**Handheld arc fusion splicer for single optical fibres**

**Who and why**
- Crews who connect homes and offices join one fibre at a time, on ladders, in cabinets and on doorsteps. They need a light, self-contained tool that welds the joint, checks it and shrinks its protective sleeve.

**Joints**
- Glass 125 micron across; coatings 0.25 and 0.9 mm; bare length 8 to 16 mm.
- Average loss below 0.05 dB on standard single-mode fibre.
- Every joint is pull-tested in the tool with at least 1.5 N.
- Sleeves up to 60 mm long and 4 mm across, shrunk within 30 s, then cooled for handling.

**Carrying and use**
- At most 155 x 150 x 135 mm (wide, deep, high), closed and with the strap fittings hanging; at most 1.25 kg with battery.
- Carried on a strap. Either end alone holds three times the tool's weight, pulling upward.
- A screen of at least 3 inches turns through at least 120 degrees and stays put under a 2 N key press.
- At least 80 joints with sleeves per charge.
- Works from -10 to 50 °C, and in wind.

**Safety and service**
- No high voltage while a finger can reach the electrodes.
- Electrodes are changed in the field without tools. The user can replace the battery.

**Connections**
- 13.5 V adapter with a 5.5 x 2.1 mm barrel plug.
- USB 2.0 type A socket for joint records.

**Making and price**
- 3,000 a year, middle price range.
- The maker builds small instruments. Tooling must pay at this volume, and assembly is by hand with jigs and gauges.

# The design

**What half a micron costs**

The loss target settles the mechanism. For a light spot of 5.2 micron radius, a sideways error d costs about 4.34 x (d/5.2)² dB. One micron costs 0.16 dB and half a micron 0.04 dB. Two fixed grooves would be simplest, but dirt or glass tolerance alone can use up half a micron. So I align actively, in two directions, by camera.

I could stack two slides under one fibre, but the lower would carry the upper and the two sides would need different parts. Instead each fibre's groove moves in one direction only, at 45 degrees to the vertical. The right half of the alignment mechanism, turned half a turn about the vertical, becomes the left half, and its direction is then square to the first.

**Stacking the box**

The fibres lie across the top, where hands can reach them. The oven needs 106 mm of length, so it lies parallel to them at the rear. The display case is about 75 mm long. Laid flat in front of a 96 mm deep body it would make 170 mm, over the limit of 150. Hinged at the deck's front edge and hanging down, it brings the whole to 133 mm.

The battery is 57 x 77 x 20 mm. Stood behind the body it would add 20 mm and make 153 mm, so it lies in the base, under the main board, behind a door.

The cameras sit below the fibres and the lamps in the wind cover. Cameras in the cover would lose their focus each time it opened.

A die-cast aluminium deck ties everything together. Under it hangs the frame, a die-cast trough with two 4 mm walls at 45 degrees. Each wall is square to one camera, so cameras and micrometers screw straight in and the cameras' axes cross at the arc. A round and a diamond pin set the frame on the deck.

**Moving the grooves**

A small slide would stick and jump at these steps. I hang each zinc stand on two parallel leaves of hard stainless strip, 0.3 mm thick, 12 wide and about 17.3 free. The pair has a stiffness of 2 x 12EI/L³, about 24 N/mm, so the 0.5 mm stroke takes 12 N. The bought motorised micrometer pushes 20 N in steps of 0.125 micron. Bending stress is 3Etδ/L², about 290 MPa. A finger on the stand stops it at 0.8 mm in a fall, at about 465 MPa.

Each groove parks 0.25 mm short of the line, so it can correct both ways. The ceramic groove blocks are bonded after the clamp beds and electrode seats are fitted, under a gauge that lies in them. Casting scatter then does not reach the fibre line.

**Feeding, gripping, pulling**

Each fibre clamp rides on a miniature rail with 2 mm of travel either way. A nut fixed to the stage would bring backlash and make screw and rail fight. Mine is a loose square nut that only pushes inward, while a spring holds the stage against it.

The same spring makes the pull test: the nut backs off and the spring pulls alone. Ten coils of 0.4 mm wire give 0.17 N/mm. Compressed 12 mm at mid-stroke that is 2.0 N, and 1.7 to 2.4 N over the travel. The motor's torque does not enter into it.

Magnets shut the clamp lids onto rubber pads, with an estimated 6 N on each pad. The bed's 120 degree groove is 0.2 mm deep, so even a 0.25 mm coating stands proud of it.

**Arc, wind and fingers**

The tungsten points are 2.5 mm apart. Their seats are glass-filled PPS, and each high-voltage terminal ends in a cup filled with epoxy. Clear caps and nylon thumb screws hold the electrodes, so they change by hand, and the screw 5 mm from each rod is not metal.

The moulded cover closes over a 1.5 mm rim on the deck, with soft foam where the fibres leave. A Hall switch sits 58 mm from the hinge and cuts the arc supply early in the cover's opening. Alone, it could fail in its on state and leave the electrodes live under an open cover. So a second Hall switch sits 9 mm beside it, with its own magnet, its own lead and its own transistor on the main board, which breaks the arc supply's feed with no program between. This switch and its magnet are turned over, so one pole of a stray magnet can't turn on both. The controller reads both switches at each opening, and makes no more arcs if either stays on.

**Sleeve and current**

The oven is a thin aluminium trough, 66 mm long and 5 wide, with a 24 W foil heater in a PPS body. The trough weighs about 1.2 g and takes some 200 J to reach 200 °C, out of the 720 J that 24 W gives in 30 s at the heater's rated 12 V. Straight from the battery's 11.1 V it would be about 620 J. At 9 V, near the end of a charge, it would be about 405 J, so the main board must step the voltage up if that proves too slow.

A 25 mm fan cools the sleeve. Blowing it into the case would be easier, but the deck's window leads to the arc. So a duct carries the air up to the oven, and it leaves behind the oven's lid.

The 11.1 V, 2.6 Ah pack holds 104 kJ, or 1,300 J for each of 80 joints. Heating for 25 s at 24 W takes 600 J. The rest covers nearly two minutes at an estimated 6 W.

**Making 3,000 a year**

- Deck, frame, stands, clamp beds and lids are die-cast, with draft and cored bosses. Only bores, threads and rail seats are cut, and both seats are milled in one pass.
- Base, cover, duct, grips and display halves are moulded in PC-ABS, with walls mostly 1.5 to 2.8 mm thick and slides only for side holes.
- The shell and rear panel are 1.21 mm aluminium sheet, laser-cut and bent. That saves one large mould, and the metal sheds the boards' heat.
- Leaves, trough and strap brackets are cut from sheet. Stages, nuts and leaf feet are sawn from bar or extrusion and drilled in jigs, and the stages are milled out for their nuts.
- Motors, micrometers, cameras, rails, screen, battery, arc supply, heater, fan, hinges, ceramics and electrodes are bought.

**Putting it together**

The leaves are riveted to stands and feet. Frame, flexures, cameras, micrometers, rails and motors make one unit, pinned and screwed under the deck. Clamps and electrode seats follow, then the groove blocks are bonded and the electrodes fitted. Oven, cover and display go on top. Shell and strap brackets close the sides, and the grips are bonded on. The base comes up with its boards, then the rear panel with fan and duct, and last the battery and door.

**Against the brief**

- Size: met, 139 x 133 x 122 mm of 155 x 150 x 135, over the strap loops and with the rings hanging.
- Mass: met by estimate, 1.09 kg of 1.25.
- Fibres and bare length: met. The groove blocks end 7.5 mm from the arc, and the clamp pads begin 19 to 23 mm from it over the travel. An 8 mm bare end thus keeps its coating 0.5 mm clear of the block, and a 16 mm one has it under the whole pad.
- Loss: to be tested. The cameras align the cladding, so a core that lies off centre still costs loss.
- Pull: to be tested. The spring gives 1.7 N at its weakest, but friction in the rails and grooves, and the stage's weight on a tilted tool, take some of that before it reaches the joint. If under 1.5 N is left, the feed spring needs thicker wire. The clamps' grip is to be tested too.
- Sleeve size: met, 60 x 4 mm in a trough of 66 x 5. Heating time and cooling: to be tested, and so is the polycarbonate lid, 4.4 mm above the trough's edge.
- Strap: met by calculation at three times the weight. I size for 43 N, about four times. The 1.6 mm ring is the weakest piece: 21.5 N x 3.5 mm gives about 185 MPa, and its tight corners bring it to about the 205 MPa at which soft 304 yields. At three times the weight it sees three quarters of that. The bracket's tongue sees about 110 MPa.
- Screen: met, 3.5 inches where 3 are asked and 145 degrees where 120 are. The two hinges hold 0.26 N m. Less 0.05 N m for the display's weight, that leaves 3 N at the farthest keys, against a 2 N press.
- Joints per charge: to be tested.
- Temperature: not met for bare hands at 50 °C, the rest to be tested. The boards' 5 W over 0.025 m² of shell, at 10 W/m²K, would mean a rise of about 20 K with the metal bare. At 50 °C that makes a shell of about 70 °C, too hot for metal held in the hand. So each side has a plastic grip, 5 mm proud where the strap loops stand 8.6. Bonded flat, 2 mm of plastic would pass about 100 W/m²K and end up nearly as warm as the shell. On feet, 3 mm off the metal, it passes an estimated 17. The grips cover 0.007 m², which then sheds about 6.3 W/m²K, so the rise grows to about 22 K: at 50 °C the shell comes to about 72 °C and the grips to about 64 °C. ISO 13732-1 puts the burn threshold at 60 °C for a minute on plastic and 51 °C on metal, and at 48 °C for ten minutes on either. So bare hands can't hold the tool for minutes at 50 °C. Less heat from the boards could bring the grips under 60 °C, but nothing brings them under 48 °C in air at 50 °C, so the buyer must be asked whether gloves will do. The pack's temperature is to be worked out too, as lithium-ion cells are commonly limited to 60 °C.
- Wind, and high voltage off in time: to be tested.
- Electrodes without tools: met, one thumb screw each. Battery: met, but its two door screws need a hexagon key.
- Connections: met, a 5.5 x 2.1 mm jack (the charger takes 11 to 17 V) and a USB 2.0 type A socket, both in the right side behind rubber flaps.
- Price: not costed. The two micrometers and two cameras are what I would watch. Nor is it shown that the tooling pays at 3,000 a year: the tools must be quoted before release.

design.py (build123d, millimetres) builds the pieces and their assembly, and ends with product, the parts list, where each made piece names the folder of its shop programs. Its other words: bodies: what moves as one, the first standing still; joins: how the copies of a body hold; joints: a tree, each at 0 in the pose drawn; stops: copies that meet at the end of a range; couples: gears, screws, belts and cables; followers: pushed along until they touch; springs: their two ends; cables: drawn only; order: each copy with the way it comes from, and how far; show: about six seconds of the product at work; pushed: stays until it is moved on; in_place: wound, tied or threaded where it sits; yearly: how many are made in a year; spec: the ratings, loads, sizes and flows of such a product; tools: tool points with their payload; tolerances: datums, sizes and fits that matter, by piece. Part 1 of 3:

FILE: design.py
"""Handheld arc fusion splicer for single fibres: two motors feed, two align."""
import math
from functools import cache

from build123d import *


# Throughout
DRAFT, CAST_DRAFT, CORE_DRAFT = 1, 1.5, 3
WALL = 2
COVE, OVEN_COVE = 1, 0.8  # the mouldings' inside corners, half their wall
SIDES = (1, -1)
X, Y, Z = Vector(1, 0, 0), Vector(0, 1, 0), Vector(0, 0, 1)
CUT, KEEP = Mode.SUBTRACT, Mode.INTERSECT
PILOT = 1.8  # for tapping screws 2.2
OVEN_MAGNET, SENSOR_MAGNET, CATCH_MAGNET, CLAMP_MAGNET = (3, 2), (4, 3), (5, 3), (6, 3)  # across, high
MAGNET_RIM, MAGNET_GAP = 2.2, 0.3  # a boss is so much wider than its magnet
HALL = (4, 3, 1.5)
INSERT_D, INSERT_H = 3.5, 4
PAD_W, PAD_L, PAD_T = 3, 10, 2
FOAM_W, FOAM_T, FOAM_SQUEEZED = 4, 3, 2.1
SWITCH_ROOM, WEB = 1.9, 0.5  # under a silicone cap

# Case; y = 0 is the fibre's line
HALF, FRONT, REAR = 61, -43.5, 52.5
FOOT_H, BASE_TOP, DECK_Z = 3, 29, 91
SHEET, SHELL_H, SHELL_END, SHELL_FLANGE = 1.21, 57, 50.4, 11.5
FLANGE_Y = -39.5  # where the bottom flanges start
FLANGE_RELIEF, FLANGE_RISE = 1.3, 2.8  # bend relief
PANEL_LAP, PANEL_SCREW_Y, PANEL_SCREW_Z = 10, SHELL_END - 4.8, (6, 53)  # an M3 clinch nut keeps 4.8 to the edge
STRAP_Z, STRAP_PITCH = 52.5, 20
CLINCH_HOLE = 4.2
FAN_X, FAN_Z, FAN_S, FAN_T, FAN_PITCH = -38, 41, 25, 10, 20
FAN_SCREWS = [(FAN_X + s * FAN_PITCH / 2, FAN_Z - s * FAN_PITCH / 2) for s in SIDES]
VENTS = [(FAN_X + x, 2 * math.sqrt(11.5 ** 2 - x * x) - 1) for x in (-8, -4, 0, 4, 8)]
VENT_W = 2.4
DUCT_DEPTH, DUCT_WALL, DUCT_HALF, DUCT_TOP, DUCT_ARM = 16, 1.5, 15, SHELL_H - 0.2, 43
MOUTH_W, MOUTH_Y = 33, 39  # where the duct meets the deck

# Base
BASE_WALL, BASE_FLOOR, BASE_REAR, LIP_Z = 2.8, 5.5, 48.5, 22.5
WELLS = [(s * 54.2, y) for s in SIDES for y in (-26, 38)]
FEET = [(s * 53, y) for s in SIDES for y in (-38, 29)]
BAY_X, BAY_Y, BAY_ROOF = (-44.2, 14.6), (-33.3, 45.5), 25
PACK, PACK_PAD = (57, 77, 20), 30  # three 18650 cells, and their charger across one end
PACK_KEY, PACK_KEY_X = (2, 3.5), 12  # a rib off the middle lets the pack in one way only
SCOOP_X, SCOOP_Y, SCOOP_TOP = (BAY_X[0] - 9, BAY_X[0] + 3), (-2, 16), 15  # for a fingertip
HOLLOWS, BAY_R = [(BAY_X, BAY_Y, BAY_ROOF), (SCOOP_X, SCOOP_Y, SCOOP_TOP)], 2
CONTACT_AT, CONTACT, CONTACT_RIM = (-25, 26), (13, 9.5), 1
DOOR_T, DOOR_RIB, DOOR_SCREWS = 2.4, 1.7, [(-49.3, -12), (19.7, 17)]
DOOR_SCREW_L, DOOR_FLOAT, CLIP_ROOM, CLIP_T = 10, 3.6, 4.4, 0.4  # a screw leaves its insert before its clip meets the door
PORT_FACE, FLAP_SEAT, FLAP_T, FLAP_Z, FLAP_GRIP = 62.7, 61.5, 1.5, (7, 23), 0.4
SOCKET_FACE, NAIL, NAIL_UNDER = FLAP_SEAT - 0.3, 2, 0.6
DC_AT, DC_HOLE, DC_FLAP, DC_TETHER = (2.5, 16.1), (12, 11.4), (-8, 9.8), (-6, 13)  # barrel plug 5.5 x 2.1
USB_AT, USB_HOLE, USB_FLAP, USB_TETHER = (19.6, 14.2), (17.2, 8), (10.2, 29.5), (12.5, 20.8)  # USB 2.0 type A
ARC_SUPPLY_AT, ARC_SUPPLY_PITCH, LOW_BOSS = (27.5, -15), 42, 9.5
ARC_SUPPLY_SCREWS = [(ARC_SUPPLY_AT[0], ARC_SUPPLY_AT[1] + s * ARC_SUPPLY_PITCH / 2) for s in SIDES]

# Boards
MAIN_Z, MAIN_X, MAIN_Y = 32, (-44, 34), (-35, 39)
MAIN_SCREWS = [(x, y) for x in (-39, 10) for y in (-28, 33)]
PORT_Z, PORT_X, PORT_Y, PORT_SCREWS, PORT_LINK = 9, (37, 58), (-20, 31.5), [(54, -16), (40.3, 9.7)], (40.5, -10)
SWITCH_Z, SWITCH_X, SWITCH_Y, SWITCH_SCREWS, SWITCH_LINK = -5.5, (-57.5, -31), (-40.5, -17), [(-54, -20.3), (-37, -37)], (-35, -26)
HALL_LINK, THICK_BOARD, THIN_BOARD, KEY_BOARD = (-42, -21.5), 1.6, 1.2, 1
SOCKETS = {"feed left": (-39.5, -15), "switch": (-39.5, -6), "home left": (-39.5, 2), "align left": (-39.5, 11),
           "display": (-26, -30.5), "camera front": (-10, -30.5), "lamps": (1, -30.5), "arc": (20, -30.5),
           "align right": (29.5, -17), "ports": (29.5, -4.5), "feed right": (29.5, 8), "home right": (29.5, 16),
           "pack": (-27, 33.5), "camera rear": (-10, 34.5), "fan": (1, 34.5), "oven": (23, 34.5), "chassis": (28, -24.7), "guard": (-39.5, 20)}

# Deck; z = 0 is its top
DECK_T, SKIRT, DECK_FRONT, APRON = 2.5, 5, -47, 10.5
FIBRE_Z = 4
TILT_AXIS, TILT = (-52, -5), 15.3
MID_KNUCKLE, EAR_X, EAR_R = 14.5, (41.5, 57), 5
TANG_SCREW, TANG_T = (46, -50.5), 2
COVER_AXIS, KNUCKLE_R, KNUCKLE_X, KNUCKLE_PLAY, LOCK_X, LOCK_LEAN = (-33, 7), 4.5, (8.3, 20), 0.3, 17.5, 20
WINDOW_X, WINDOW_Y, LEDGE_Z = 53, 10.5, -2
RIM_X, RIM_H = 54.6, 1.5
BUTTON_AT, BUTTON_D = (-49, -30.3), 12.5
HALL_AT, GUARD_AT = (0, 24.6), (-9, 24.6)  # the guard, turned over like its magnet, breaks the arc supply's feed by itself
FRAME_SCREWS = [(s * 24.5, y) for s in SIDES for y in (17, -30)]
DOWELS, DOWEL_D, DOWEL_L = [(s * 24.5, 31.5) for s in SIDES], 2, 6  # set the frame on the deck
DOWEL_ZONE = 0.05  # each dowel hole's axis lies within this circle
SEAT_SCREW, SEAT_PEGS, PEG_D = (14.5, -14), [(s * 13, -18.3) for s in SIDES], 2
SCALLOPS, SCALLOP_D, RIM_T = [(s * 3.4, -25.6) for s in SIDES], 6, 1.4
GROMMET_AT, GROMMET_HOLE, GROMMET_D, GROMMET_PANEL = (0, -28), 4, 6.5, 1

# Wind cover
HOOD_X, HOOD_REAR, BROW_Z, NOSE_X = 33, 27.5, 10.6, 57
EXIT_Y, EXIT_Z = 5.3, FIBRE_Z + FOAM_SQUEEZED
PIN_D, PIN_L, PIN_HEAD = 2.95, 22, (6.6, 1.5)
CARRIER_Z, CARRIER_SCREW, LAMP_R = 19, 14, 19
PRESSER_X, PRESSER, PRESSER_Z, PRESSER_DROP, PRESSER_RISE = 5.6, 4.5, 9.5, 1, 1.5
GUIDE_Z, GUIDE_PLAY = 12.5, 0.2  # foot of the sleeve that guides a presser
PRESSER_TOP = CARRIER_Z + WALL + PRESSER_DROP + 1.5
PRESSER_SPRING = (2.3, 0.2, 16, 26.5)  # outside, wire, from, to
TIP = (1.6, 2.4, 8)  # along the fibre, across it, high

# Alignment. SLANT looks down a camera's axis: its z points at the arc, and its y runs along the leaves
SLANT = Pos(0, 0, FIBRE_Z) * Rot(-45, 0, 0)
VEE_IN, VEE_OUT, FRAME_TOP, FRAME_X, FRAME_Y = 30, 34, -3.5, (22, 27), 34
STAND_Z, STAND_H, GRIP = -16, 6.35, 6.35  # the foot is quarter-inch square bar
LEAF_T, LEAF_X, LEAF_L = 0.3, (8, 20), 29.5
PUSH_X, RIVET_PITCH, RIVET_HOLE, FOOT_SCREWS = 14, 6.4, 2.1, (3.5, 14)
RIVETS = [(PUSH_X + s * RIVET_PITCH / 2, y) for y in (GRIP / 2, VEE_IN - GRIP / 2) for s in SIDES]
GROOVE_X, GROOVE_H, ALIGN = (2.5, 7.5), 5, 0.5  # the ceramic keeps its stand 5.5 from the electrodes
PARK = ALIGN / 2  # each groove rests half its stroke short of the fibre's line
PARK_DROP = PARK / math.sqrt(2)
FINGER_X, FINGER_Z = (4, 7.5), STAND_Z - STAND_H - ALIGN - 0.3  # meets the foot in a fall, before the leaves yield
NOSE_THREAD, NOSE_OUT = (8, 0.75), 3  # M8 x 0.75 on cameras and micrometers: set, then locked by a nut
CAMERA_NECK, CAMERA_L, MICROMETER_L = 5, 16, NOSE_OUT + 19  # the neck takes a spanner
LEAD_NOTCH = (24, 5, -8)  # y, width, floor

# Feed
FEED, LEAD = 2, 0.5  # each way from the middle; screw M3
SHELF_Z, SHELF_Y, STAGE_X, STAGE_L, STAGE_TOP = -16.5, 7.5, 40.5, 23, -3
RAIL_L, RAIL_PITCH, RAIL_H, CARRIAGE_HOLES = 36, 30, 8, [(x, y) for x in (-4, 4) for y in (-6, 6)]  # miniature rail 7
MOTOR_AT, MOTOR_D, MOTOR_L, SCREW_L = (15, -15), 10, 20, 26
RAIL_SEAT, SHELF_TOP = (-3.5, 4), SHELF_Z + 0.5  # milled in one pass; both rails lie against its front flank
NUT_S, NUT_L, NUT_X, NUT_PLAY, NUT_FREE = 6.35, 6, 42.5, 0.15, 1  # the nut only pushes; backed off, it leaves the pull to the spring
NUT_END, FEED_CLIP = NUT_X + NUT_L + FEED + NUT_FREE, (1.9, 4.5, 0.5)  # a clip on the screw stops the nut; groove, outside, thickness
HOME_X = STAGE_X + STAGE_L / 2 + FEED - 0.5  # the stage is seen before it meets its stop
FEED_SPRING = (5.5, 0.4, FRAME_X[1], NUT_X - 2)
BED_SCREWS, BED_PART, BED_TOP, BED_SIDE = (34, 46), 0.5, 3.8, 9.7
BED_GROOVE, LAND_Y = 0.2, 3.5  # 120 degrees: coatings of 0.25 and 0.9 both lie on its flanks and stand proud
LID_X, LID_AXIS, LID_R, LID_ARM, LID_MAGNET, LID_PIN, LID_PAD_X = 29.5, (-12.5, 4.5), 2.5, 6, 5.8, 18, 26

# Electrodes
ELECTRODE_D, ELECTRODE_GAP, COLLAR_D, COLLAR_Y = 2, 2.5, 4, (-17, -14)
SEAT_X, SEAT_Y, THUMB_AT, CAP_TOP, TERMINAL_D = 9.5, (-19, -6), (5, -12), 7, 2
TERMINAL_Z, CUP_D, CUP_Z = -1.5, 3.2, (-4, -0.5)  # the terminal ends in a cup that is filled round its lead

# Oven; y = 0 is its middle
OVEN_Y, OVEN_X, OVEN_HALF, OVEN_TOP = 40.5, 53, 11, 19.3
OVEN_AXIS, OVEN_R, OVEN_PIN, OVEN_LUG = (9.1, 15.7), 2.2, 24, (33.2, 36.4)
SLEEVE_Y, TROUGH_L, TROUGH_W, TROUGH_Z, TROUGH_T, TROUGH_EDGE = 2, 66, 5, (10.5, 17), 0.38, -8.3  # sleeves to 60 x 4
TROUGH_TAB, TROUGH_SCREWS, OVEN_SCREWS = 6, [(s * 11, -5.5) for s in SIDES], [(s * 20.3, -6) for s in SIDES]
HEATER_L, HEATER_T, HEATER_H = 60, 0.2, 4.5  # a foil wrapped round the trough
END_X, END_HALF, ANVIL_Z, OVEN_MAGNET_Y, OVEN_MAGNET_Z = 43.9, 7.1, 13, -6.5, 15
END_PAD_Y, BUFFER_Y, BUFFER_GROOVE = 2.6, SLEEVE_Y - 1, 0.85  # a 0.9 buffer lies in the groove, a 0.25 coating beside it
OVEN_VENT, OVEN_LEAD, OVEN_BUSH, LID_HALL_Z = (30, 4), (24, SLEEVE_Y), 7, 12

# Display; the hinge is its x axis and z points at the user
CASE_X, CASE_Y, BEZEL_X, CASE_WALL = 57, (-81.5, -6.5), 41.2, 1.8
WING_Z, BEZEL_Z, BACK_Z = 4.5, 5.5, -4.5
SCREEN_Y, GLASS = -44.8, (78, 58, 0.7)
PANEL, PANEL_Y, FLEX_W = (76.9, 63.9, 3.2), SCREEN_Y - 2, 28  # the standard 3.5 inch 4:3 module, its driver and flex below the viewing area
KEY_X, KEY_PITCH, KEY, KEY_TOP, KEY_BOARD_Z = 47, 12.25, 8.4, 6, -1.8
KEYS = [(s * KEY_X, SCREEN_Y + k * KEY_PITCH) for s in (-1, 1) for k in (2, 1, 0, -1, -2)]
HEAT_LAMP, KEY_LINK, SCREEN_SOCKET = (46.5, -12.2), (6, -12.3), (0, -60)
HINGE_SCREW = (35, -11.5)
BOARD_SCREWS = [(s * x, y) for s in SIDES for x, y in ((22, -11.5), (41, -76.6))]
CASE_SCREWS = BOARD_SCREWS + [(s * HINGE_SCREW[0], HINGE_SCREW[1]) for s in SIDES]
CASE_SEAT, ROOT_Z, GLASS_Z = -2.7, KEY_BOARD_Z - 0.1, BEZEL_Z - GLASS[2] - 0.1
WINDOW, PANEL_TOP, TONGUE = (71.6, 54), GLASS_Z - 0.9, 0.8

# Strap bracket; z points away from the case
STRAP_T, STRAP_HALF, STRAP_H, HAT_HALF, HAT_Z = 0.91, 14, 8, 5.3, 3.7
TONGUE_HALF, TONGUE_Y, LOOP_R, LOOP_Z, LOOP_END = 3.5, -5.5, 1.2, 6.5, 0.95
LOOP_Y = TONGUE_Y - 2 * STRAP_T - LOOP_R
RING_D, RING_R, RING_CORNER, RING_SIDE, RING_GAP = 1.6, 6.5, 2.5, 1, 0.2


# Features. A point's third number rounds that corner; a drafted feature narrows from its first height to its second, and end rounds its edges there.

def sketch(points, plane=Plane.XY, inset=0):
    with BuildSketch(plane) as drawn:
        Polygon(*[p[:2] for p in points], align=None)
        for p in points:
            if len(p) > 2 and p[2]:
                fillet(drawn.vertices().sort_by_distance((*p[:2], 0))[0], p[2])
        if inset:
            offset(amount=-inset, kind=Kind.INTERSECTION)
    return drawn.sketch.face()


def rect(xs, ys, r=0):
    return [(xs[0], ys[0], r), (xs[1], ys[0], r), (xs[1], ys[1], r), (xs[0], ys[1], r)]


def span(width, middle=0):
    return middle - width / 2, middle + width / 2


def around(sizes, more):
    return sizes[0] - more, sizes[1] + more


def both(points):
    """A right half and its mirror image."""
    return points + [(-p[0], *p[1:]) for p in points[::-1]]


def prism(points, z0, z1, draft=0, mode=Mode.ADD, inset=0, end=0):
    body = Solid.extrude(sketch(points, Plane.XY.offset(z0), inset), (0, 0, z1 - z0))
    if draft:
        body = body.draft(body.faces().filter_by(Axis.Z, reverse=True), Plane((0, 0, z0), z_dir=(0, 0, z1 - z0)), draft)
    if end:
        body = body.fillet(end, body.edges().filter_by_position(Axis.Z, z1 - 0.01, z1 + 0.01))
    return add(body, mode=mode)


def pad(xs, ys, z0, z1, r=0, draft=0, mode=Mode.ADD, end=0):
    return prism(rect(xs, ys, r), z0, z1, draft, mode, end=end)


def across(points, x0, x1, mode=Mode.ADD, parting=None, draft=DRAFT, inset=0):
    """A side view (y, z) drawn along x; its ends are drafted up and down from the parting."""
    body = extrude(sketch(points, Plane.YZ.offset(x0), inset), abs(x1 - x0), dir=(x1 - x0, 0, 0), mode=Mode.PRIVATE)
    if parting is not None:
        lean = 40 * math.tan(math.radians(draft))
        ends = both([(abs(x1 - x0) / 2 - lean, -40), (abs(x1 - x0) / 2, 0), (abs(x1 - x0) / 2 - lean, 40)])
        body &= extrude(sketch([(x + (x0 + x1) / 2, z + parting) for x, z in ends], Plane.XZ), 100, both=True, mode=Mode.PRIVATE)
    return add(body, mode=mode)


def post(at, d, z0, z1, draft=0, mode=Mode.ADD):
    plane, h = Plane((*at, z0), z_dir=(0, 0, z1 - z0)), abs(z1 - z0)
    return add(Solid.make_cone(d / 2, d / 2 - h * math.tan(math.radians(draft)), h, plane) if draft else Solid.make_cylinder(d / 2, h, plane), mode=mode)


def rod(at, d, x0, x1, mode=Mode.ADD):
    return add(Solid.make_cylinder(d / 2, abs(x1 - x0), Plane((x0, *at), z_dir=(x1 - x0, 0, 0))), mode=mode)


def corners(body, inside=True):
    """The sharp edges of a body that lie in its inside corners, or else on its outside ones."""
    seen, found = {}, ShapeList()
    for face in body.faces():
        for edge in face.edges():
            normal = face.normal_at(edge @ 0.5)
            turn = seen.setdefault(edge, normal).cross(normal).dot(edge % 0.5)
            if (turn if inside else -turn) > 0.1:
                found.append(edge)
    return found


def magnet_seat(at, size, face, s):
    """A pocket from a face upward (s = 1) or downward, with room for glue."""
    post(at, size[0] + 0.05, face, face + s * size[1], mode=CUT)


def groove(y, face, depth, angle):
    """Side view of a V in a face."""
    half = (depth + 0.1) * math.tan(math.radians(angle / 2))
    return [(y, face - depth), (y + half, face + 0.1), (y - half, face + 0.1)]


def turned(points, mode=Mode.ADD):
    return revolve(sketch(points, Plane.XZ), Axis.Z, mode=mode)


def hole(at, along, d, depth, **more):
    return dict(at=tuple(at), along=tuple(along), d=d, depth=depth, **more)


def tapped(at, along, m, depth):
    pitch, drill = {2: (0.4, 1.6), 2.5: (0.45, 2.05), 3: (0.5, 2.5), NOSE_THREAD[0]: (NOSE_THREAD[1], 7.2)}[m]
    return hole(at, along, drill, depth + 2 * pitch, tap=m, tap_depth=depth, pitch=pitch)


def drilled(blank, holes):
    with BuildPart() as piece:
        add(blank)
        for h in holes:
            r, wide, deep = h["d"] / 2, h.get("tap", h.get("ream", 0)) / 2, h.get("tap_depth", h["depth"] - 0.5)
            mouth = [(wide, -0.5), (wide, deep), (r, deep)] if wide else [(r, -0.5)]
            if "countersink" in h:
                mouth = [(h["countersink"] / 2 + 0.5, -0.5), (r, h["countersink"] / 2 - r)]
            tool = turned([(0, -0.5), *mouth, (r, h["depth"]), (0, h["depth"] + 0.6 * r)], Mode.PRIVATE)
            add(Plane(h["at"], z_dir=h["along"]).location * tool, mode=CUT)
    return piece.part


def point(place, *xyz):
    return (place * Pos(*xyz)).position


def way(place, vector):
    return point(place, *vector) - place.position


TURNS = [Rot(0, 0, 0), Rot(0, 0, 180)]  # the right half of the mechanism, and the left

# Case

def make_base():
    with BuildPart() as base:
        outer, inner = HALF + 0.5, HALF + 0.5 - BASE_WALL
        pad(span(2 * outer), (FRONT - 0.5, BASE_REAR), BASE_TOP, FOOT_H, 4, DRAFT)
        pad(span(2 * outer - 10), (BASE_REAR - 1, REAR - 1), BASE_TOP, LIP_Z)
        fillet(corners(base.part).sort_by(Axis.Z)[0], COVE)  # under the rear lip
        pad(span(2 * PORT_FACE), (36, REAR + 0.5), BASE_TOP, LIP_Z, 3, DRAFT)
        across([(-15, FOOT_H), (35, FOOT_H), (35, LIP_Z), (40, LIP_Z), (40, BASE_TOP), (-9, BASE_TOP, 4)], HALF - 1, PORT_FACE)
        pad(span(2 * inner), (FRONT - 0.5 + BASE_WALL, BASE_REAR - BASE_WALL), BASE_TOP, BASE_FLOOR, 2, DRAFT, CUT)
        for xs, ys, top in HOLLOWS:
            pad(around(xs, WALL), around(ys, WALL), FOOT_H + 1, top + WALL, BAY_R + WALL, DRAFT, end=COVE + WALL)
        for places, d, top in ((WELLS, 10.6, BASE_TOP), (DOOR_SCREWS, 7.4, LOW_BOSS + CLIP_ROOM)):
            for at in places:
                post(at, d, FOOT_H + 1, top, DRAFT)
        fillet([e for e in corners(base.part) if abs(e.center().X) < inner and e.center().Y < BASE_REAR - 1], COVE)
        (left, right), near, far = around(BAY_X, 2 * WALL), BASE_REAR - 5, BASE_REAR - 0.8
        ledge = [(1 - inner, near), (left, near), (left, far), (right, far), (right, near), (inner - 1, near), (inner - 1, REAR - 2), (1 - inner, REAR - 2)]
        prism([(*at, 1.3) for at in ledge], BASE_TOP, LIP_Z + WALL, DRAFT, CUT, end=COVE)  # cores the lip round the bay's end
        for places, foot, top in ((MAIN_SCREWS, BAY_ROOF + 1, MAIN_Z), (PORT_SCREWS, FOOT_H + 1, PORT_Z), (ARC_SUPPLY_SCREWS, FOOT_H + 1, LOW_BOSS)):
            for at in places:
                post(at, 5, foot, top, DRAFT)
                fillet(base.edges(Select.NEW), COVE / 2)
                post(at, PILOT, top, foot, mode=CUT)
        for s in SIDES:  # grooves between the corner ribs
            for y, top in ((-35, 21.5), (-40, 19.5), (43, 21.5)):
                pad(span(4, s * (HALF + 0.8)), span(2.6, y), FOOT_H - 1, top, 0, DRAFT, CUT)
            for x, top in ((54, 19.5), (46, 21.5), (38, 21.5)):
                pad(span(3.4, s * x), span(4, FRONT - 0.8), FOOT_H - 1, top, 0, DRAFT, CUT)
        for xs, ys, top in HOLLOWS:
            pad(xs, ys, FOOT_H, top, BAY_R, DRAFT, CUT, COVE)
        pad(span(PACK_KEY[0], sum(BAY_X) / 2 + PACK_KEY_X), (BAY_Y[1] - PACK_KEY[1], BAY_Y[1] + 0.5), BAY_ROOF + 0.5, BAY_ROOF - PACK[2], 0, 0.5)
        for more, top in ((0.2, BAY_ROOF + WALL), (0.2 + 2 * CONTACT_RIM, BAY_ROOF + CONTACT_RIM)):
            pad(span(CONTACT[0] + more, CONTACT_AT[0]), span(CONTACT[1] + more, CONTACT_AT[1]), BAY_ROOF, top, mode=CUT)
        for at in WELLS:
            post(at, 7.2, FOOT_H, BASE_TOP - 2.5, DRAFT, CUT)
            post(at, 3.4, BASE_TOP - 3, BASE_TOP, mode=CUT)
        for at in DOOR_SCREWS:
            post(at, 5, FOOT_H, FOOT_H + CLIP_ROOM, DRAFT, CUT)
            post(at, INSERT_D, FOOT_H, FOOT_H + CLIP_ROOM + INSERT_H + 1, mode=CUT)
        across(rect((DC_FLAP[0] - 0.2, USB_FLAP[1] + 0.2), (FLAP_Z[0] - 0.2, FLAP_Z[1] + 0.2), 0.8), FLAP_SEAT, PORT_FACE, CUT)
        for ys, zs in (((DC_FLAP[0] + 0.3, DC_FLAP[1] - 3.7), (FLAP_Z[1] - NAIL_UNDER, FLAP_Z[1] + NAIL)), ((USB_FLAP[1] - NAIL_UNDER, USB_FLAP[1] + NAIL), FLAP_Z)):
            across(rect(ys, zs, 0.5), PORT_FACE - NAIL, PORT_FACE, CUT)  # a nail gets under each flap
        for at, size, tether in ((DC_AT, DC_HOLE, DC_TETHER), (USB_AT, USB_HOLE, USB_TETHER)):
            across(rect(span(size[0], at[0]), span(size[1], at[1]), 0.5), inner - 1, PORT_FACE, CUT)
            rod(tether, 2, inner - 1, PORT_FACE, CUT)
    return base.part


def make_door():
    with BuildPart() as door:
        pad((BAY_X[0] - WALL, BAY_X[1] + WALL), (BAY_Y[0] - WALL, BAY_Y[1] + WALL), 0, -DOOR_T, 3)
        pad((SCOOP_X[0] - WALL, BAY_X[0] + 4), (DOOR_SCREWS[0][1] + 3, SCOOP_Y[1] + WALL), 0, -DOOR_T, 3)
        for x, y in DOOR_SCREWS:
            pad(span(18, x + math.copysign(4, -x)), span(10, y), 0, -DOOR_T, 4)
            post((x, y), 2.8, 0, -DOOR_T, mode=CUT)
            post((x, y), 5.6, -DOOR_T, 1.4 - DOOR_T, 45, CUT)
        rim = rect(BAY_X, BAY_Y, 3)
        prism(rim, 0, DOOR_RIB, inset=0.3)
        prism(rim, 0, DOOR_RIB, mode=CUT, inset=1.7)
    return door.part


def make_flap(ys, tether, at, size):
    """Drawn flat: x runs along the case, y up, z out. Two lips grip in the wall, beside the socket."""
    with BuildPart() as flap:
        pad(ys, FLAP_Z, 0, FLAP_T, 0.6)
        for x, s in zip(span(size[0] + FLAP_GRIP, at[0]), SIDES):
            pad((x, x + s * 1.2), span(size[1] - 2, at[1]), 0, -2, 0.3)
        post(tether, 2, 0, -3.1)
        post(tether, 2.8, -3.1, -4.6, 20)
    return flap.part


def make_power_flap():
    return make_flap(DC_FLAP, DC_TETHER, DC_AT, DC_HOLE)


def make_usb_flap():
    return make_flap(USB_FLAP, USB_TETHER, USB_AT, USB_HOLE)


def channel(half, web, end):
    """Plan of a sheet bent to a U: outside half width, the web's outside and the legs' ends."""
    t = math.copysign(SHEET, end - web)
    return [(half, end), (half, web, 2 * SHEET), (-half, web, 2 * SHEET), (-half, end),
            (SHEET - half, end), (SHEET - half, web + t, SHEET), (half - SHEET, web + t, SHEET), (half - SHEET, end)]


SHELL_HOLES = [(s * STRAP_PITCH / 2, STRAP_Z, 3.4) for s in SIDES] + [(PANEL_SCREW_Y, PANEL_SCREW_Z[0], CLINCH_HOLE), (PANEL_SCREW_Y, PANEL_SCREW_Z[1], 3.4)]


def make_shell():
    with BuildPart() as shell:
        prism(channel(HALF, FRONT, SHELL_END), 0, SHELL_H)
        pad(span(3 * HALF), (FLANGE_Y - FLANGE_RELIEF, SHELL_END), 0, 2 * SHEET, mode=CUT)
        pad(span(3 * HALF), (FLANGE_Y - FLANGE_RELIEF, FLANGE_Y), 0, FLANGE_RISE, mode=CUT)
        angle = [(HALF, 2 * SHEET + 0.1), (HALF, 0, 2 * SHEET), (HALF - SHELL_FLANGE, 0), (HALF - SHELL_FLANGE, SHEET), (HALF - SHEET, SHEET, SHEET), (HALF - SHEET, 2 * SHEET + 0.1)]
        for s in SIDES:
            extrude(sketch([(s * p[0], *p[1:]) for p in angle], Plane.XZ.offset(-FLANGE_Y)), SHELL_END - FLANGE_Y, dir=Y)
        for y, z, d in SHELL_HOLES:
            rod((y, z), d, -HALF, HALF, CUT)
        for at in WELLS:
            post(at, CLINCH_HOLE, 0, SHEET, mode=CUT)
    return shell.part


def make_rear_panel():
    with BuildPart() as panel:
        prism(channel(HALF + SHEET + 0.1, REAR, REAR - PANEL_LAP), 0, SHELL_H)
        for z in PANEL_SCREW_Z:
            rod((PANEL_SCREW_Y, z), 3.4, -2 * HALF, 2 * HALF, CUT)
        with BuildSketch(Plane.XZ.offset(-REAR)):
            for x, length in VENTS:
                with Locations((x, FAN_Z)):
                    SlotOverall(length, VENT_W, rotation=90)
            with Locations(*FAN_SCREWS):
                Circle(1.2)
        extrude(amount=SHEET, mode=CUT)
    return panel.part


DUCT_KNEE = FAN_X + DUCT_HALF - 1.5, FAN_Z - DUCT_HALF
DUCT_OUTLINE = [(FAN_X - DUCT_HALF, DUCT_KNEE[1], 2.5), (*DUCT_KNEE, 3), (DUCT_KNEE[0] + DUCT_ARM - DUCT_KNEE[1], DUCT_ARM, 3),
                (MOUTH_W / 2 + DUCT_WALL, DUCT_ARM, 2.5), (MOUTH_W / 2 + DUCT_WALL, DUCT_TOP), (FAN_X - DUCT_HALF, DUCT_TOP, 2.5)]
DUCT_NOTCHES = [(span(MOUTH_W - 0.2), span(6, DUCT_TOP), REAR - SHEET - MOUTH_Y), (span(3, FAN_X), span(5, DUCT_KNEE[1]), 2)]  # for the air, and for the fan's lead


def make_duct():
    """Lies on the rear panel, z inward."""
    with BuildPart() as duct:
        prism(DUCT_OUTLINE, 0, DUCT_DEPTH, 0.5, end=1.5 * DUCT_WALL)
        prism(DUCT_OUTLINE, 0, DUCT_DEPTH - DUCT_WALL, 0.5, CUT, DUCT_WALL)
        fillet(corners(duct.part), DUCT_WALL / 2)
        for xs, ys, depth in DUCT_NOTCHES:
            pad(xs, ys, 0, depth, 0, CORE_DRAFT, CUT)
        for at in FAN_SCREWS:
            post(at, 5, DUCT_DEPTH - 1, FAN_T, DRAFT)
            post(at, PILOT, FAN_T, DUCT_DEPTH, mode=CUT)
    return duct.part


def make_strap_bracket():
    t = STRAP_T
    with BuildPart() as bracket:
        top = [(STRAP_HALF, t), (HAT_HALF, t, t), (HAT_HALF, HAT_Z + t, 2 * t)]
        under = [(STRAP_HALF, 0), (HAT_HALF - t, 0, 2 * t), (HAT_HALF - t, HAT_Z, t)]
        extrude(sketch(both(top) + both(under)[::-1], Plane.XZ), STRAP_H / 2, both=True)
        pad(span(2 * STRAP_HALF), span(STRAP_H), 0, 2 * HAT_Z, 2, mode=KEEP)
        stem = LOOP_Y + LOOP_R
        across([(-3, HAT_Z), (stem, HAT_Z, 2 * t), (stem, LOOP_Z), (stem + t, LOOP_Z), (stem + t, HAT_Z + t, t), (-3, HAT_Z + t)], -TONGUE_HALF, TONGUE_HALF)
        revolve(sketch(rect(span(2 * TONGUE_HALF), (stem, stem + t)), Plane.XY.offset(LOOP_Z)), Axis((0, LOOP_Y, LOOP_Z), X), 270)
        pad(span(2 * TONGUE_HALF), (LOOP_Y, LOOP_Y + LOOP_END), LOOP_Z - LOOP_R, LOOP_Z - LOOP_R - t)
        for s in SIDES:
            post((s * STRAP_PITCH / 2, 0), 3.4, 0, t, mode=CUT)
    return bracket.part


def make_ring():
    drop = RING_CORNER + RING_SIDE
    with BuildPart() as ring:
        with BuildLine() as wire:
            FilletPolyline((RING_GAP / 2, 0), (RING_R, 0), (RING_R, -drop), radius=RING_CORNER)
            ThreePointArc((RING_R, -drop), (0, -drop - RING_R), (-RING_R, -drop))
            FilletPolyline((-RING_R, -drop), (-RING_R, 0), (-RING_GAP / 2, 0), radius=RING_CORNER)
        with BuildSketch(Plane.YZ.offset(RING_GAP / 2)):
            Circle(RING_D / 2)
        sweep(path=wire.line)
    return ring.part


GRIP_GAP, GRIP_OUTLINE = 3, both([(40, 2, 4), (40, 55, 4), (16, 55, 3), (16, 31, 3)])  # leaves room for the strap's bracket and ring
GRIP_FEET = [(s * x, y) for s in SIDES for x, y in ((35, 7), (35, 28), (35, 50), (21, 50), (12, 7), (12, 26))]


def make_grip():
    """Drawn flat, like the flaps. It stands on feet, so that air passes between it and the warm shell."""
    with BuildPart() as grip:
        prism(GRIP_OUTLINE, GRIP_GAP, GRIP_GAP + WALL, DRAFT, end=0.8)
        for at in GRIP_FEET:
            post(at, 5, GRIP_GAP, 0, DRAFT)
    return grip.part


# Deck

LUG, LUG_Z = (4.9, 7.6), STRAP_Z - SHELL_H - SKIRT
LUG_X = HALF - SHEET - LUG[0] / 2 + (SKIRT - 1) * math.tan(math.radians(DRAFT))  # each lug meets the shell's inside at the skirt
LOCK_WAY = Vector(0, math.sin(math.radians(LOCK_LEAN)), math.cos(math.radians(LOCK_LEAN)))
DECK_HOLES = [h for s in SIDES for h in (
    *[tapped((s * (HALF - SHEET - 0.1), y, z - SHELL_H - SKIRT), -s * X, 3, 5.5) for y, z, d in SHELL_HOLES if z > SHELL_H / 2],
    hole((s * KNUCKLE_X[1], *COVER_AXIS), -s * X, 2.8, 13.5, ream=3),
    tapped(Vector(s * LOCK_X, *COVER_AXIS) + LOCK_WAY * KNUCKLE_R, -LOCK_WAY, 2.5, 4.4),
    tapped((s * TANG_SCREW[0], TANG_SCREW[1], TILT_AXIS[1]), Z, 2.5, 4.8),
    tapped((s * SEAT_SCREW[0], s * SEAT_SCREW[1], LEDGE_Z), -Z, 2.5, 5),
    *[hole((s * x, s * y, LEDGE_Z), -Z, 1.85, 3.5, ream=PEG_D) for x, y in SEAT_PEGS])] + [
    *[hole((*at, 0), -Z, 1.9, 4, ream=DOWEL_D + 0.03) for at in DOWELS],
    *[hole((*at, 0), -Z, 2.8, 4.5, countersink=5.6) for at in FRAME_SCREWS],
    *[tapped((x, OVEN_Y + y, 0), -Z, 2.5, 4.5) for x, y in OVEN_SCREWS],
    *[tapped((*at, SWITCH_Z), Z, 2.5, 3.55) | {"depth": 4.3} for at in SWITCH_SCREWS]]
DECK_ROOM = rect(span(2 * (HALF - DECK_T)), (FRONT + DECK_T, REAR - DECK_T), 1)


@cache
def deck_casting():
    (ty, tz), (cy, cz) = TILT_AXIS, COVER_AXIS
    with BuildPart() as deck:
        pad(span(2 * HALF), (DECK_FRONT, REAR), -SKIRT, 0, 1.2, CAST_DRAFT)
        pad(span(2 * HALF), (DECK_FRONT, FRONT - 0.1), -SKIRT, -APRON, 1.2, CAST_DRAFT)
        prism(DECK_ROOM, -SKIRT, -DECK_T, CORE_DRAFT, CUT)
        pad(span(67), (DECK_FRONT - 1, cy - 0.5), 1, -1, 0, CORE_DRAFT, CUT)
        for s in SIDES:  # room for the display's knuckles
            for z in (1, -12):
                pad((s * (MID_KNUCKLE - 1), s * (EAR_X[0] + 0.3)), (-50, FRONT), tz, z, 0, -2, CUT)
        across([(ty - 6, tz - 6, 5.9), (ty - 6, 1, 5.9), (cy - 3, 1), (cy - 2, -1.5), (FRONT + 1, -1.5), (FRONT + 1, tz), (FRONT - 0.3, tz), (FRONT - 0.5, tz - 6)], -MID_KNUCKLE, MID_KNUCKLE, parting=tz, draft=CAST_DRAFT)
        pad(span(15), (-47, -40), 1, 0.7, 0.5, CORE_DRAFT, CUT)
        pad(span(2 * MID_KNUCKLE - 5), (ty - 3.2, FRONT + 4), tz - 7, -1.5, 1, CORE_DRAFT, CUT)
        pad((MID_KNUCKLE - 4, MID_KNUCKLE + 1), span(4.6, ty), tz - 7, tz + 2, 0, CORE_DRAFT, CUT)  # display cable
        for s in SIDES:
            ear = across([(ty - EAR_R, tz - EAR_R, 4.9), (ty - EAR_R, 0, 4.9), (DECK_FRONT + 2, 0), (DECK_FRONT + 2, tz - EAR_R)], s * EAR_X[0], s * HALF, Mode.PRIVATE)
            plan = [(s * x, y) for x, y in ((EAR_X[0], ty - 6), (EAR_X[1] - 1, ty - 6), (HALF - 0.4, DECK_FRONT + 0.5), (HALF - 0.4, FRONT), (EAR_X[0], FRONT))]
            add([ear & prism(plan, tz, z, CAST_DRAFT, Mode.PRIVATE) for z in (1, tz - 6)])
            across([(ty - 2.2, -1), (ty - 2, 2.5, 1), (-47.3, 2.5, 0.6), (-46.8, -1)], s * 42, s * 48.7, parting=-1, draft=CORE_DRAFT)  # the display's stop
            pad(span(14.5, s * 47.7), (ty - 2.8, DECK_FRONT - 0.2), tz - 6, tz, 0, CORE_DRAFT, CUT)
            pad(span(4.4, s * EAR_X[0]), span(3.6, ty), tz, tz + 1.7, 0, CORE_DRAFT, CUT)
            across([(cy - KNUCKLE_R - 0.3, -1.5), (cy - KNUCKLE_R, cz + KNUCKLE_R, 4.4), (cy + KNUCKLE_R, cz + KNUCKLE_R, 4.4), (cy + KNUCKLE_R + 0.3, -1.5)],
                   s * KNUCKLE_X[0], s * KNUCKLE_X[1], parting=0, draft=CAST_DRAFT)
            pad(span(7, s * sum(KNUCKLE_X) / 2), span(5, cy), -DECK_T, cz - 3.5, 1, CORE_DRAFT, CUT)
            across([(28, -1), (28.5, 6.2), (46.3, 8), (51.5, 4.6), (51.7, -1)], s * 54.7, s * 59.7, parting=-1, draft=CAST_DRAFT)  # guards beside the oven
            for y, z, d in SHELL_HOLES:
                if z > SHELL_H / 2:
                    pad(span(LUG[0], s * LUG_X), span(LUG[1], y), -1, LUG_Z - 3.5, 0.8, DRAFT)
        rim = both([(24, -23.5, 30), (RIM_X, -12, 2), (RIM_X, 12, 2), (24, 23.5, 30)])
        outer, inner = (prism(rim, 0, RIM_H, draft, Mode.PRIVATE, inset) - [post(at, SCALLOP_D + 2 * inset, 0, RIM_H, -draft, Mode.PRIVATE) for at in SCALLOPS]
                        for inset, draft in ((0, CORE_DRAFT), (RIM_T, -CORE_DRAFT)))
        add(outer - inner)
        for s in SIDES:  # fibre guides
            pad(span(2, s * (NOSE_X + 1.5)), span(16), -1, 3.5, 0.8, CAST_DRAFT)
            pad(span(5, s * (WINDOW_X + 2.8)), span(2 * EXIT_Y - 1.8), -1, FIBRE_Z, 0, CAST_DRAFT)
        pad(span(41), span(46), -1, LEDGE_Z - WALL, 2, CAST_DRAFT)
        pad(span(36), span(41), LEDGE_Z, 0, 0.8, -CORE_DRAFT, CUT)
        for at, z in [*[(at, FRAME_TOP) for at in FRAME_SCREWS], *[(at, SWITCH_Z) for at in SWITCH_SCREWS], *[((x, OVEN_Y + y), FRAME_TOP + 0.3) for x, y in OVEN_SCREWS]]:
            post(at, 6, -1.5, z, CAST_DRAFT)
        for s in SIDES:
            post((s * SEAT_SCREW[0], s * SEAT_SCREW[1]), 6, LEDGE_Z - 1, LEDGE_Z - 4, CAST_DRAFT)
        for z in (0, -7):  # the window widens both ways from where the die's halves meet
            pad(span(2 * WINDOW_X - 0.1), span(2 * WINDOW_Y), -DECK_T, z, 1, -CORE_DRAFT, CUT)
            pad(span(2 * SEAT_X + 1), span(40.6), -DECK_T, min(z, LEDGE_Z), 0.8, -CORE_DRAFT, CUT)
        post(BUTTON_AT, BUTTON_D + 0.6, 0, -DECK_T, -CORE_DRAFT, CUT)
        post(GROMMET_AT, GROMMET_HOLE, -GROMMET_PANEL, 0, -CAST_DRAFT, CUT)
        post(GROMMET_AT, GROMMET_D + 1.2, -DECK_T, -GROMMET_PANEL, CORE_DRAFT, CUT)
        pad(span(MOUTH_W + 2 * WALL), (MOUTH_Y - WALL, REAR - 0.5), -1.5, -SKIRT, 1.5, CAST_DRAFT)  # a collar down to the duct
        pad(span(MOUTH_W), (MOUTH_Y, REAR - DECK_T - 0.3), -SKIRT, -DECK_T, 1, CORE_DRAFT, CUT)
        pad(span(OVEN_VENT[0] + 2), span(OVEN_VENT[1] + 2, OVEN_Y + SLEEVE_Y), -DECK_T, 0, 2.5, -CORE_DRAFT, CUT)
        post((OVEN_LEAD[0], OVEN_Y + OVEN_LEAD[1]), OVEN_BUSH + 0.5, -DECK_T, 0, -CORE_DRAFT, CUT)
    return deck.part


def make_deck():
    return drilled(deck_casting(), DECK_HOLES)

def make_button():
    """A silicone cap on a thin web; its ring stands on the board."""
    r, ring = BUTTON_D / 2, -DECK_T - SWITCH_Z
    with BuildPart() as button:
        turned([(0, SWITCH_ROOM), (r + 0.7, SWITCH_ROOM), (r + 0.7, 0), (r + 1.7, 0), (r + 1.7, ring), (r + 0.6, ring), (r + 0.6, SWITCH_ROOM + WEB), (r, SWITCH_ROOM + WEB), (r, 7.3, 0.8), (0, 7.6)])
    return button.part


# Wind cover

def slope(y):
    return 28 + (y + 13.6) * 1.035

@cache
def cover_form(inset):
    """The cover's outside, or what lies so far within it: a hood, two wings and two noses."""
    front = [(-27.5, -5), (-27.1, slope(-27.1))] if inset else [(-27.3, -5), (-27.7, BROW_Z), (-29.8, BROW_Z), (-29.8, slope(-29.8))]
    r, tight = (max(size, inset + 1.5 * COVE) for size in (3, 2.5))  # inside, wide enough to carry the coves
    with BuildPart() as hood:
        across([*front, (-13.6, 28, 8), (25, 30.8, r), (HOOD_REAR - 0.4, 22), (HOOD_REAR + 0.1, -5)], inset - HOOD_X, HOOD_X - inset, parting=-5, inset=inset)
        prism(both([(52.5, -50), (31.5, 52)]), -5, 35, 22, KEEP, inset)
    with BuildPart() as wing:
        extrude(sketch([(-41.5, -5), (-8, 23.5, 8), (20.5, 23.5, tight), (40, -5)], Plane.YZ.offset(20), inset), 40, dir=(1, -0.19, -0.158))
        prism([(15, -26.3), (44, -26.3, 4), (51.5, -15.5, r), (45.5, 20.5, r), (28, 26.5), (15, 26.5)], -5, 30, DRAFT, KEEP, inset)
    with BuildPart() as nose:
        extrude(sketch([(30, -9), (62, -9), (62, 12.6), (30, 20.3)], Plane.XZ, inset), 30, both=True)
        prism([(38, -12), (48, -17.2), (NOSE_X + 0.1, -14, r), (NOSE_X + 0.1, 14, r), (43, 19.6), (36, 14)], -5, 25, DRAFT, KEEP, inset)
    middle, *side = (body.fillet(COVE, corners(body, False)) if inset == WALL else body for body in (hood.part, wing.part, nose.part))  # the room has round corners
    with BuildPart() as form:
        add(side)
        mirror(about=Plane.YZ)
        add(middle)
        split(bisect_by=Plane.XY)
    return form.part


COVER_KNUCKLES = [span(2 * (KNUCKLE_X[0] - KNUCKLE_PLAY)), *[(s * (KNUCKLE_X[1] + KNUCKLE_PLAY), s * (HOOD_X - 0.6)) for s in SIDES]]
COVER_MAGNETS = [((x, y + 0.7), CATCH_MAGNET, MAGNET_GAP) for x, y in FRAME_SCREWS if y > 0] + [(at, SENSOR_MAGNET, RIM_H + 0.5) for at in (HALL_AT, GUARD_AT)]  # two pull on the frame's screws, two work the sensors
PIN_SEAT = HOOD_X - 2


def make_cover():
    cy, cz = COVER_AXIS
    with BuildPart() as room:
        add(cover_form(WALL))
        for at, size, z in COVER_MAGNETS:
            post(at, size[0] + 2, z, 32, -0.5, CUT)
        for s in SIDES:
            for x, d, z in ((CARRIER_SCREW, 4.6, CARRIER_Z + WALL), (PRESSER_X, 5, PRESSER_TOP + PRESSER_RISE)):
                post((s * x, 0), d, z, 32, -DRAFT, CUT)
                fillet(room.edges(Select.NEW), COVE / 2)
    with BuildPart() as cover:
        add(cover_form(0))
        for x0, x1 in COVER_KNUCKLES:
            across([(cy - KNUCKLE_R, cz - KNUCKLE_R, 4.4), (cy - KNUCKLE_R, cz + KNUCKLE_R, 4.4), (-27, cz + KNUCKLE_R), (-27, cz), (cy + KNUCKLE_R, cz - 0.1), (cy + KNUCKLE_R - 0.1, cz - KNUCKLE_R, 4.2)], x0, x1, parting=cz)
        for s in SIDES:
            pad(span(3, s * (NOSE_X - 0.2)), span(2 * EXIT_Y), EXIT_Z, 11, 0.8, DRAFT)  # finger tab
        add(room.part, mode=CUT)
        pad(span(12.4), (cy - 2.5, -27.8), -1, cz + 2, 1, DRAFT, CUT)
        for width, top in ((GROMMET_D + 0.5, 1.4), (2, cz - 1)):  # the wall stays shut but for the grommet and the lamps' leads
            pad(span(width), (cy, -24), -1, top, 0, DRAFT, CUT)
        for s in SIDES:
            pad(span(8, s * NOSE_X), span(2 * EXIT_Y + 0.2), 0, EXIT_Z, 0, CORE_DRAFT, CUT)
            rod(COVER_AXIS, 3.2, s * KNUCKLE_X[1], s * HOOD_X, CUT)
            rod(COVER_AXIS, PIN_HEAD[0] + 0.3, s * PIN_SEAT, s * HOOD_X, CUT)
            post((s * CARRIER_SCREW, 0), PILOT, CARRIER_Z + WALL, 27.3, mode=CUT)
            post((s * PRESSER_X, 0), PRESSER_SPRING[0] + 0.3, PRESSER_TOP, PRESSER_SPRING[3], mode=CUT)
        for at, size, z in COVER_MAGNETS:
            magnet_seat(at, (size[0], z + size[1]), 0, 1)
        for at, size, z in COVER_MAGNETS[:2]:
            post(at, size[0] - 1, z, 20, 0.5, CUT)
        for x, y in (HALL_AT, GUARD_AT):
            pad(span(3.2, x), (y - 4, y + 0.5), 0, 27, 0, 0.5, CUT)  # cores the sensor magnets' bosses
        roof = Plane((0, -13.6, 28), X, (0, -2.8, 38.6))
        extrude(sketch(both([(26.5, 5, 4), (21, 32.5, 4)]), roof), 0.3, both=True, mode=CUT)  # badge recess
    return cover.part


def make_hinge_pin():
    with BuildPart() as pin:
        r, (d, h) = PIN_D / 2, PIN_HEAD
        turned([(0, -PIN_L), (r - 0.3, -PIN_L), (r, 0.3 - PIN_L), (r, 0), (d / 2, 0), (d / 2, h - 0.3), (d / 2 - 0.3, h), (0, h)])
        pad(span(d), span(0.8), h, h - 0.7, mode=CUT)
    return pin.part


LAMPS = [turn * SLANT * Pos(0, 0, LAMP_R) * Rot(180, 0, 0) for turn in TURNS]
CARRIER_HOLES = [hole(place.position, way(place, Z), 3.1, 3) for place in LAMPS]
CARRIER_EDGE = FIBRE_Z + LAMP_R * math.sqrt(2) - CARRIER_Z - WALL


@cache
def carrier_moulding():
    top, y, drop = CARRIER_Z + WALL, CARRIER_EDGE, 6.5
    with BuildPart() as carrier:
        pad(span(2 * CARRIER_SCREW + 8), span(9), top, CARRIER_Z, 2, DRAFT)
        wing = [(y, top), (y + drop, top - drop), (y + drop - 1.4, top - drop - 1.4), (y - 0.8, CARRIER_Z)]
        across(both(wing), -4, 4, parting=top)
        for s in SIDES:
            pad(span(PRESSER + 3, s * PRESSER_X), span(PRESSER + 3), CARRIER_Z, GUIDE_Z, 0.8, DRAFT)
            pad(span(PRESSER + GUIDE_PLAY, s * PRESSER_X), span(PRESSER + GUIDE_PLAY), top, GUIDE_Z, 0.3, 0.5, CUT)
            post((s * CARRIER_SCREW, 0), 2.5, top, CARRIER_Z, mode=CUT)
    return carrier.part


def make_carrier():
    return drilled(carrier_moulding(), CARRIER_HOLES)


def make_presser():
    with BuildPart() as presser:
        pad(span(PRESSER), span(PRESSER + 2.5), PRESSER_TOP, PRESSER_TOP - 1.5, 0.5)
        pad(span(PRESSER), span(PRESSER), PRESSER_TOP - 1.5, PRESSER_Z, 0.5, 0.5)
        post((0, 0), PRESSER_SPRING[0] + 0.35, PRESSER_TOP, PRESSER_SPRING[2], 0.5, CUT)
        pad(span(TIP[0] + 0.04), span(TIP[1] + 0.04), PRESSER_Z, FIBRE_Z - PARK_DROP + TIP[2], mode=CUT)
    return presser.part


# Alignment and feed

MOTOR_SLANT = point(SLANT.inverse(), 0, *MOTOR_AT)
MOTOR_LOCK = SLANT * Pos(sum(FRAME_X) / 2, VEE_OUT, MOTOR_SLANT.Z) * Rot(-90, 0, 0)
FOOT_PLACES = [SLANT * Pos(x, VEE_OUT, STAND_Z - STAND_H / 2) * Rot(-90, 0, 0) for x in FOOT_SCREWS]
CAMERA, MICROMETER = SLANT * Pos(0, 0, -VEE_OUT), SLANT * Pos(PUSH_X, GRIP / 2, -VEE_OUT)
EARTH = SLANT * Pos(-PUSH_X, 0, -VEE_OUT) * Rot(180, 0, -90)  # bonds the bare frame, and with it deck and case, to the supply's return
FRAME_HOLES = [h for turn in TURNS for h in (
    hole(point(turn, FRAME_X[1], *MOTOR_AT), way(turn, -X), 9.7, 7, ream=MOTOR_D),
    *[tapped(point(turn * place, 0, 0, 0), way(turn * place, Z), NOSE_THREAD[0], 5.6) for place in (CAMERA, MICROMETER)],
    *[hole(point(turn * place, 0, 0, 0), way(turn * place, -Z), 2.8, 5) for place in FOOT_PLACES],
    tapped(point(turn * MOTOR_LOCK, 0, 0, 0), way(turn * MOTOR_LOCK, -Z), 2.5, 6),
    *[tapped(point(turn, STAGE_X + s * RAIL_PITCH / 2, 0, SHELF_Z), -Z, 2, 5.5) for s in SIDES])] + [
    *[tapped((*at, FRAME_TOP), -Z, 2.5, 5.5) for at in FRAME_SCREWS], tapped(EARTH.position, way(EARTH, -Z), 2.5, 5),
    *[hole((*at, FRAME_TOP), -Z, 1.85, DOWEL_L / 2 + 0.5, ream=DOWEL_D - 0.02) for at in DOWELS]]
HOPPER_TOP = -9


def vee(distance):
    """Two faces at 45 degrees, each so far from the fibre."""
    apex = FIBRE_Z - distance * math.sqrt(2)
    return [(0, apex, 3), (50, apex + 50), (-50, apex + 50)]


def notch(y, width, floor):
    lean = -floor * math.tan(math.radians(CORE_DRAFT))
    return [(y + side, z) for side, z in both([(width / 2, floor), (width / 2 + lean, 0)])]


FRAME_NOTCHES = [notch(0, 2 * SHELF_Y, SHELF_TOP), *[notch(s * LEAD_NOTCH[0], *LEAD_NOTCH[1:]) for s in SIDES]]


@cache
def frame_casting():
    with BuildPart() as hopper:
        across(vee(VEE_IN), -30, 30)
        pad(span(60), span(100), HOPPER_TOP, 20)
        pad(span(2 * FRAME_X[0]), span(90), FRAME_TOP, -50, 0, 2, KEEP)
    with BuildPart() as frame:
        pad(span(2 * FRAME_X[1]), span(2 * FRAME_Y), FRAME_TOP, -50, 0, DRAFT)
        across(vee(VEE_OUT), -30, 30, KEEP)
        add(hopper.part, mode=CUT)
        for s in SIDES:
            pad((s * (FRAME_X[0] + 1), s * (STAGE_X + RAIL_L / 2)), span(2 * SHELF_Y), SHELF_TOP, SHELF_Z - 4.5, 1, CAST_DRAFT)
        for outline in FRAME_NOTCHES:
            across(outline, -30, 30, CUT)
    return frame.part


def make_frame():
    with BuildPart() as frame:
        add(frame_casting())
        pad(span(2 * HALF), RAIL_SEAT, SHELF_Z, SHELF_TOP, mode=CUT)
    return drilled(frame.part, FRAME_HOLES)


def make_stand():
    seat = -GROOVE_H * math.sqrt(2) - PARK
    with BuildPart() as stand:
        pad((GROOVE_X[0] + 0.9, LEAF_X[1]), (0, GRIP), STAND_Z, STAND_Z - STAND_H, 0.5, DRAFT)
        pad((GROOVE_X[0] + 1.7, GROOVE_X[1]), (0.2, 5.8), STAND_Z, -1, 0.5, DRAFT)
        across([(-1, seat - 1), (7, seat + 7), (-1, seat + 7)], 0, 10, CUT)
        tip = VEE_IN - GRIP / 2
        across([(2, STAND_Z), (GRIP, STAND_Z), (GRIP + 0.3, FINGER_Z), (tip, FINGER_Z), (tip - 0.1, FINGER_Z - 2.5), (2.3, FINGER_Z - 5)], *FINGER_X, parting=STAND_Z)
        for at in RIVETS[:2]:
            post(at, RIVET_HOLE, STAND_Z, STAND_Z - STAND_H, mode=CUT)
    return stand.part


FOOT_SECTION = rect((VEE_IN - GRIP, VEE_IN), (STAND_Z - STAND_H, STAND_Z))
FOOT_HOLES = [hole((*at, STAND_Z), -Z, RIVET_HOLE, STAND_H + 1) for at in RIVETS[2:]] + [tapped((x, VEE_IN, STAND_Z - STAND_H / 2), -Y, 2.5, GRIP + 1) for x in FOOT_SCREWS]


def make_leaf_foot():
    with BuildPart() as foot:
        across(FOOT_SECTION, 0, LEAF_X[1])
    return drilled(foot.part, FOOT_HOLES)


LEAF_HOLES = [(*at, RIVET_HOLE) for at in RIVETS] + [(PUSH_X, GRIP / 2, 2.4)]


def make_leaf():
    with BuildPart() as leaf:
        pad(LEAF_X, (0, LEAF_L), 0, LEAF_T, 1)
        for x, y, d in LEAF_HOLES:
            post((x, y), d, 0, LEAF_T, mode=CUT)
    return leaf.part


STAGE_UNDER, STAGE_LAND = SHELF_Z + RAIL_H, STAGE_TOP - 2.5
STAGE_SECTION = [(-10, STAGE_UNDER), (8.5, STAGE_UNDER), (8.5, STAGE_UNDER - 1.5), (10.5, STAGE_UNDER - 1.5),  # a shoulder for the carriage's datum side
                 (10.5, MOTOR_AT[1] - 4.5), (19.5, MOTOR_AT[1] - 4.5), (19.5, MOTOR_AT[1] + 4.5), (11.5, STAGE_LAND), (10, STAGE_LAND), (10, STAGE_TOP),
                 (8.5, STAGE_TOP), (8.5, STAGE_LAND), (LAND_Y, STAGE_LAND), (LAND_Y, STAGE_TOP), (-LAND_Y, STAGE_TOP), (-LAND_Y, STAGE_LAND),
                 (-8.5, STAGE_LAND), (-8.5, STAGE_TOP), (-10, STAGE_TOP)]
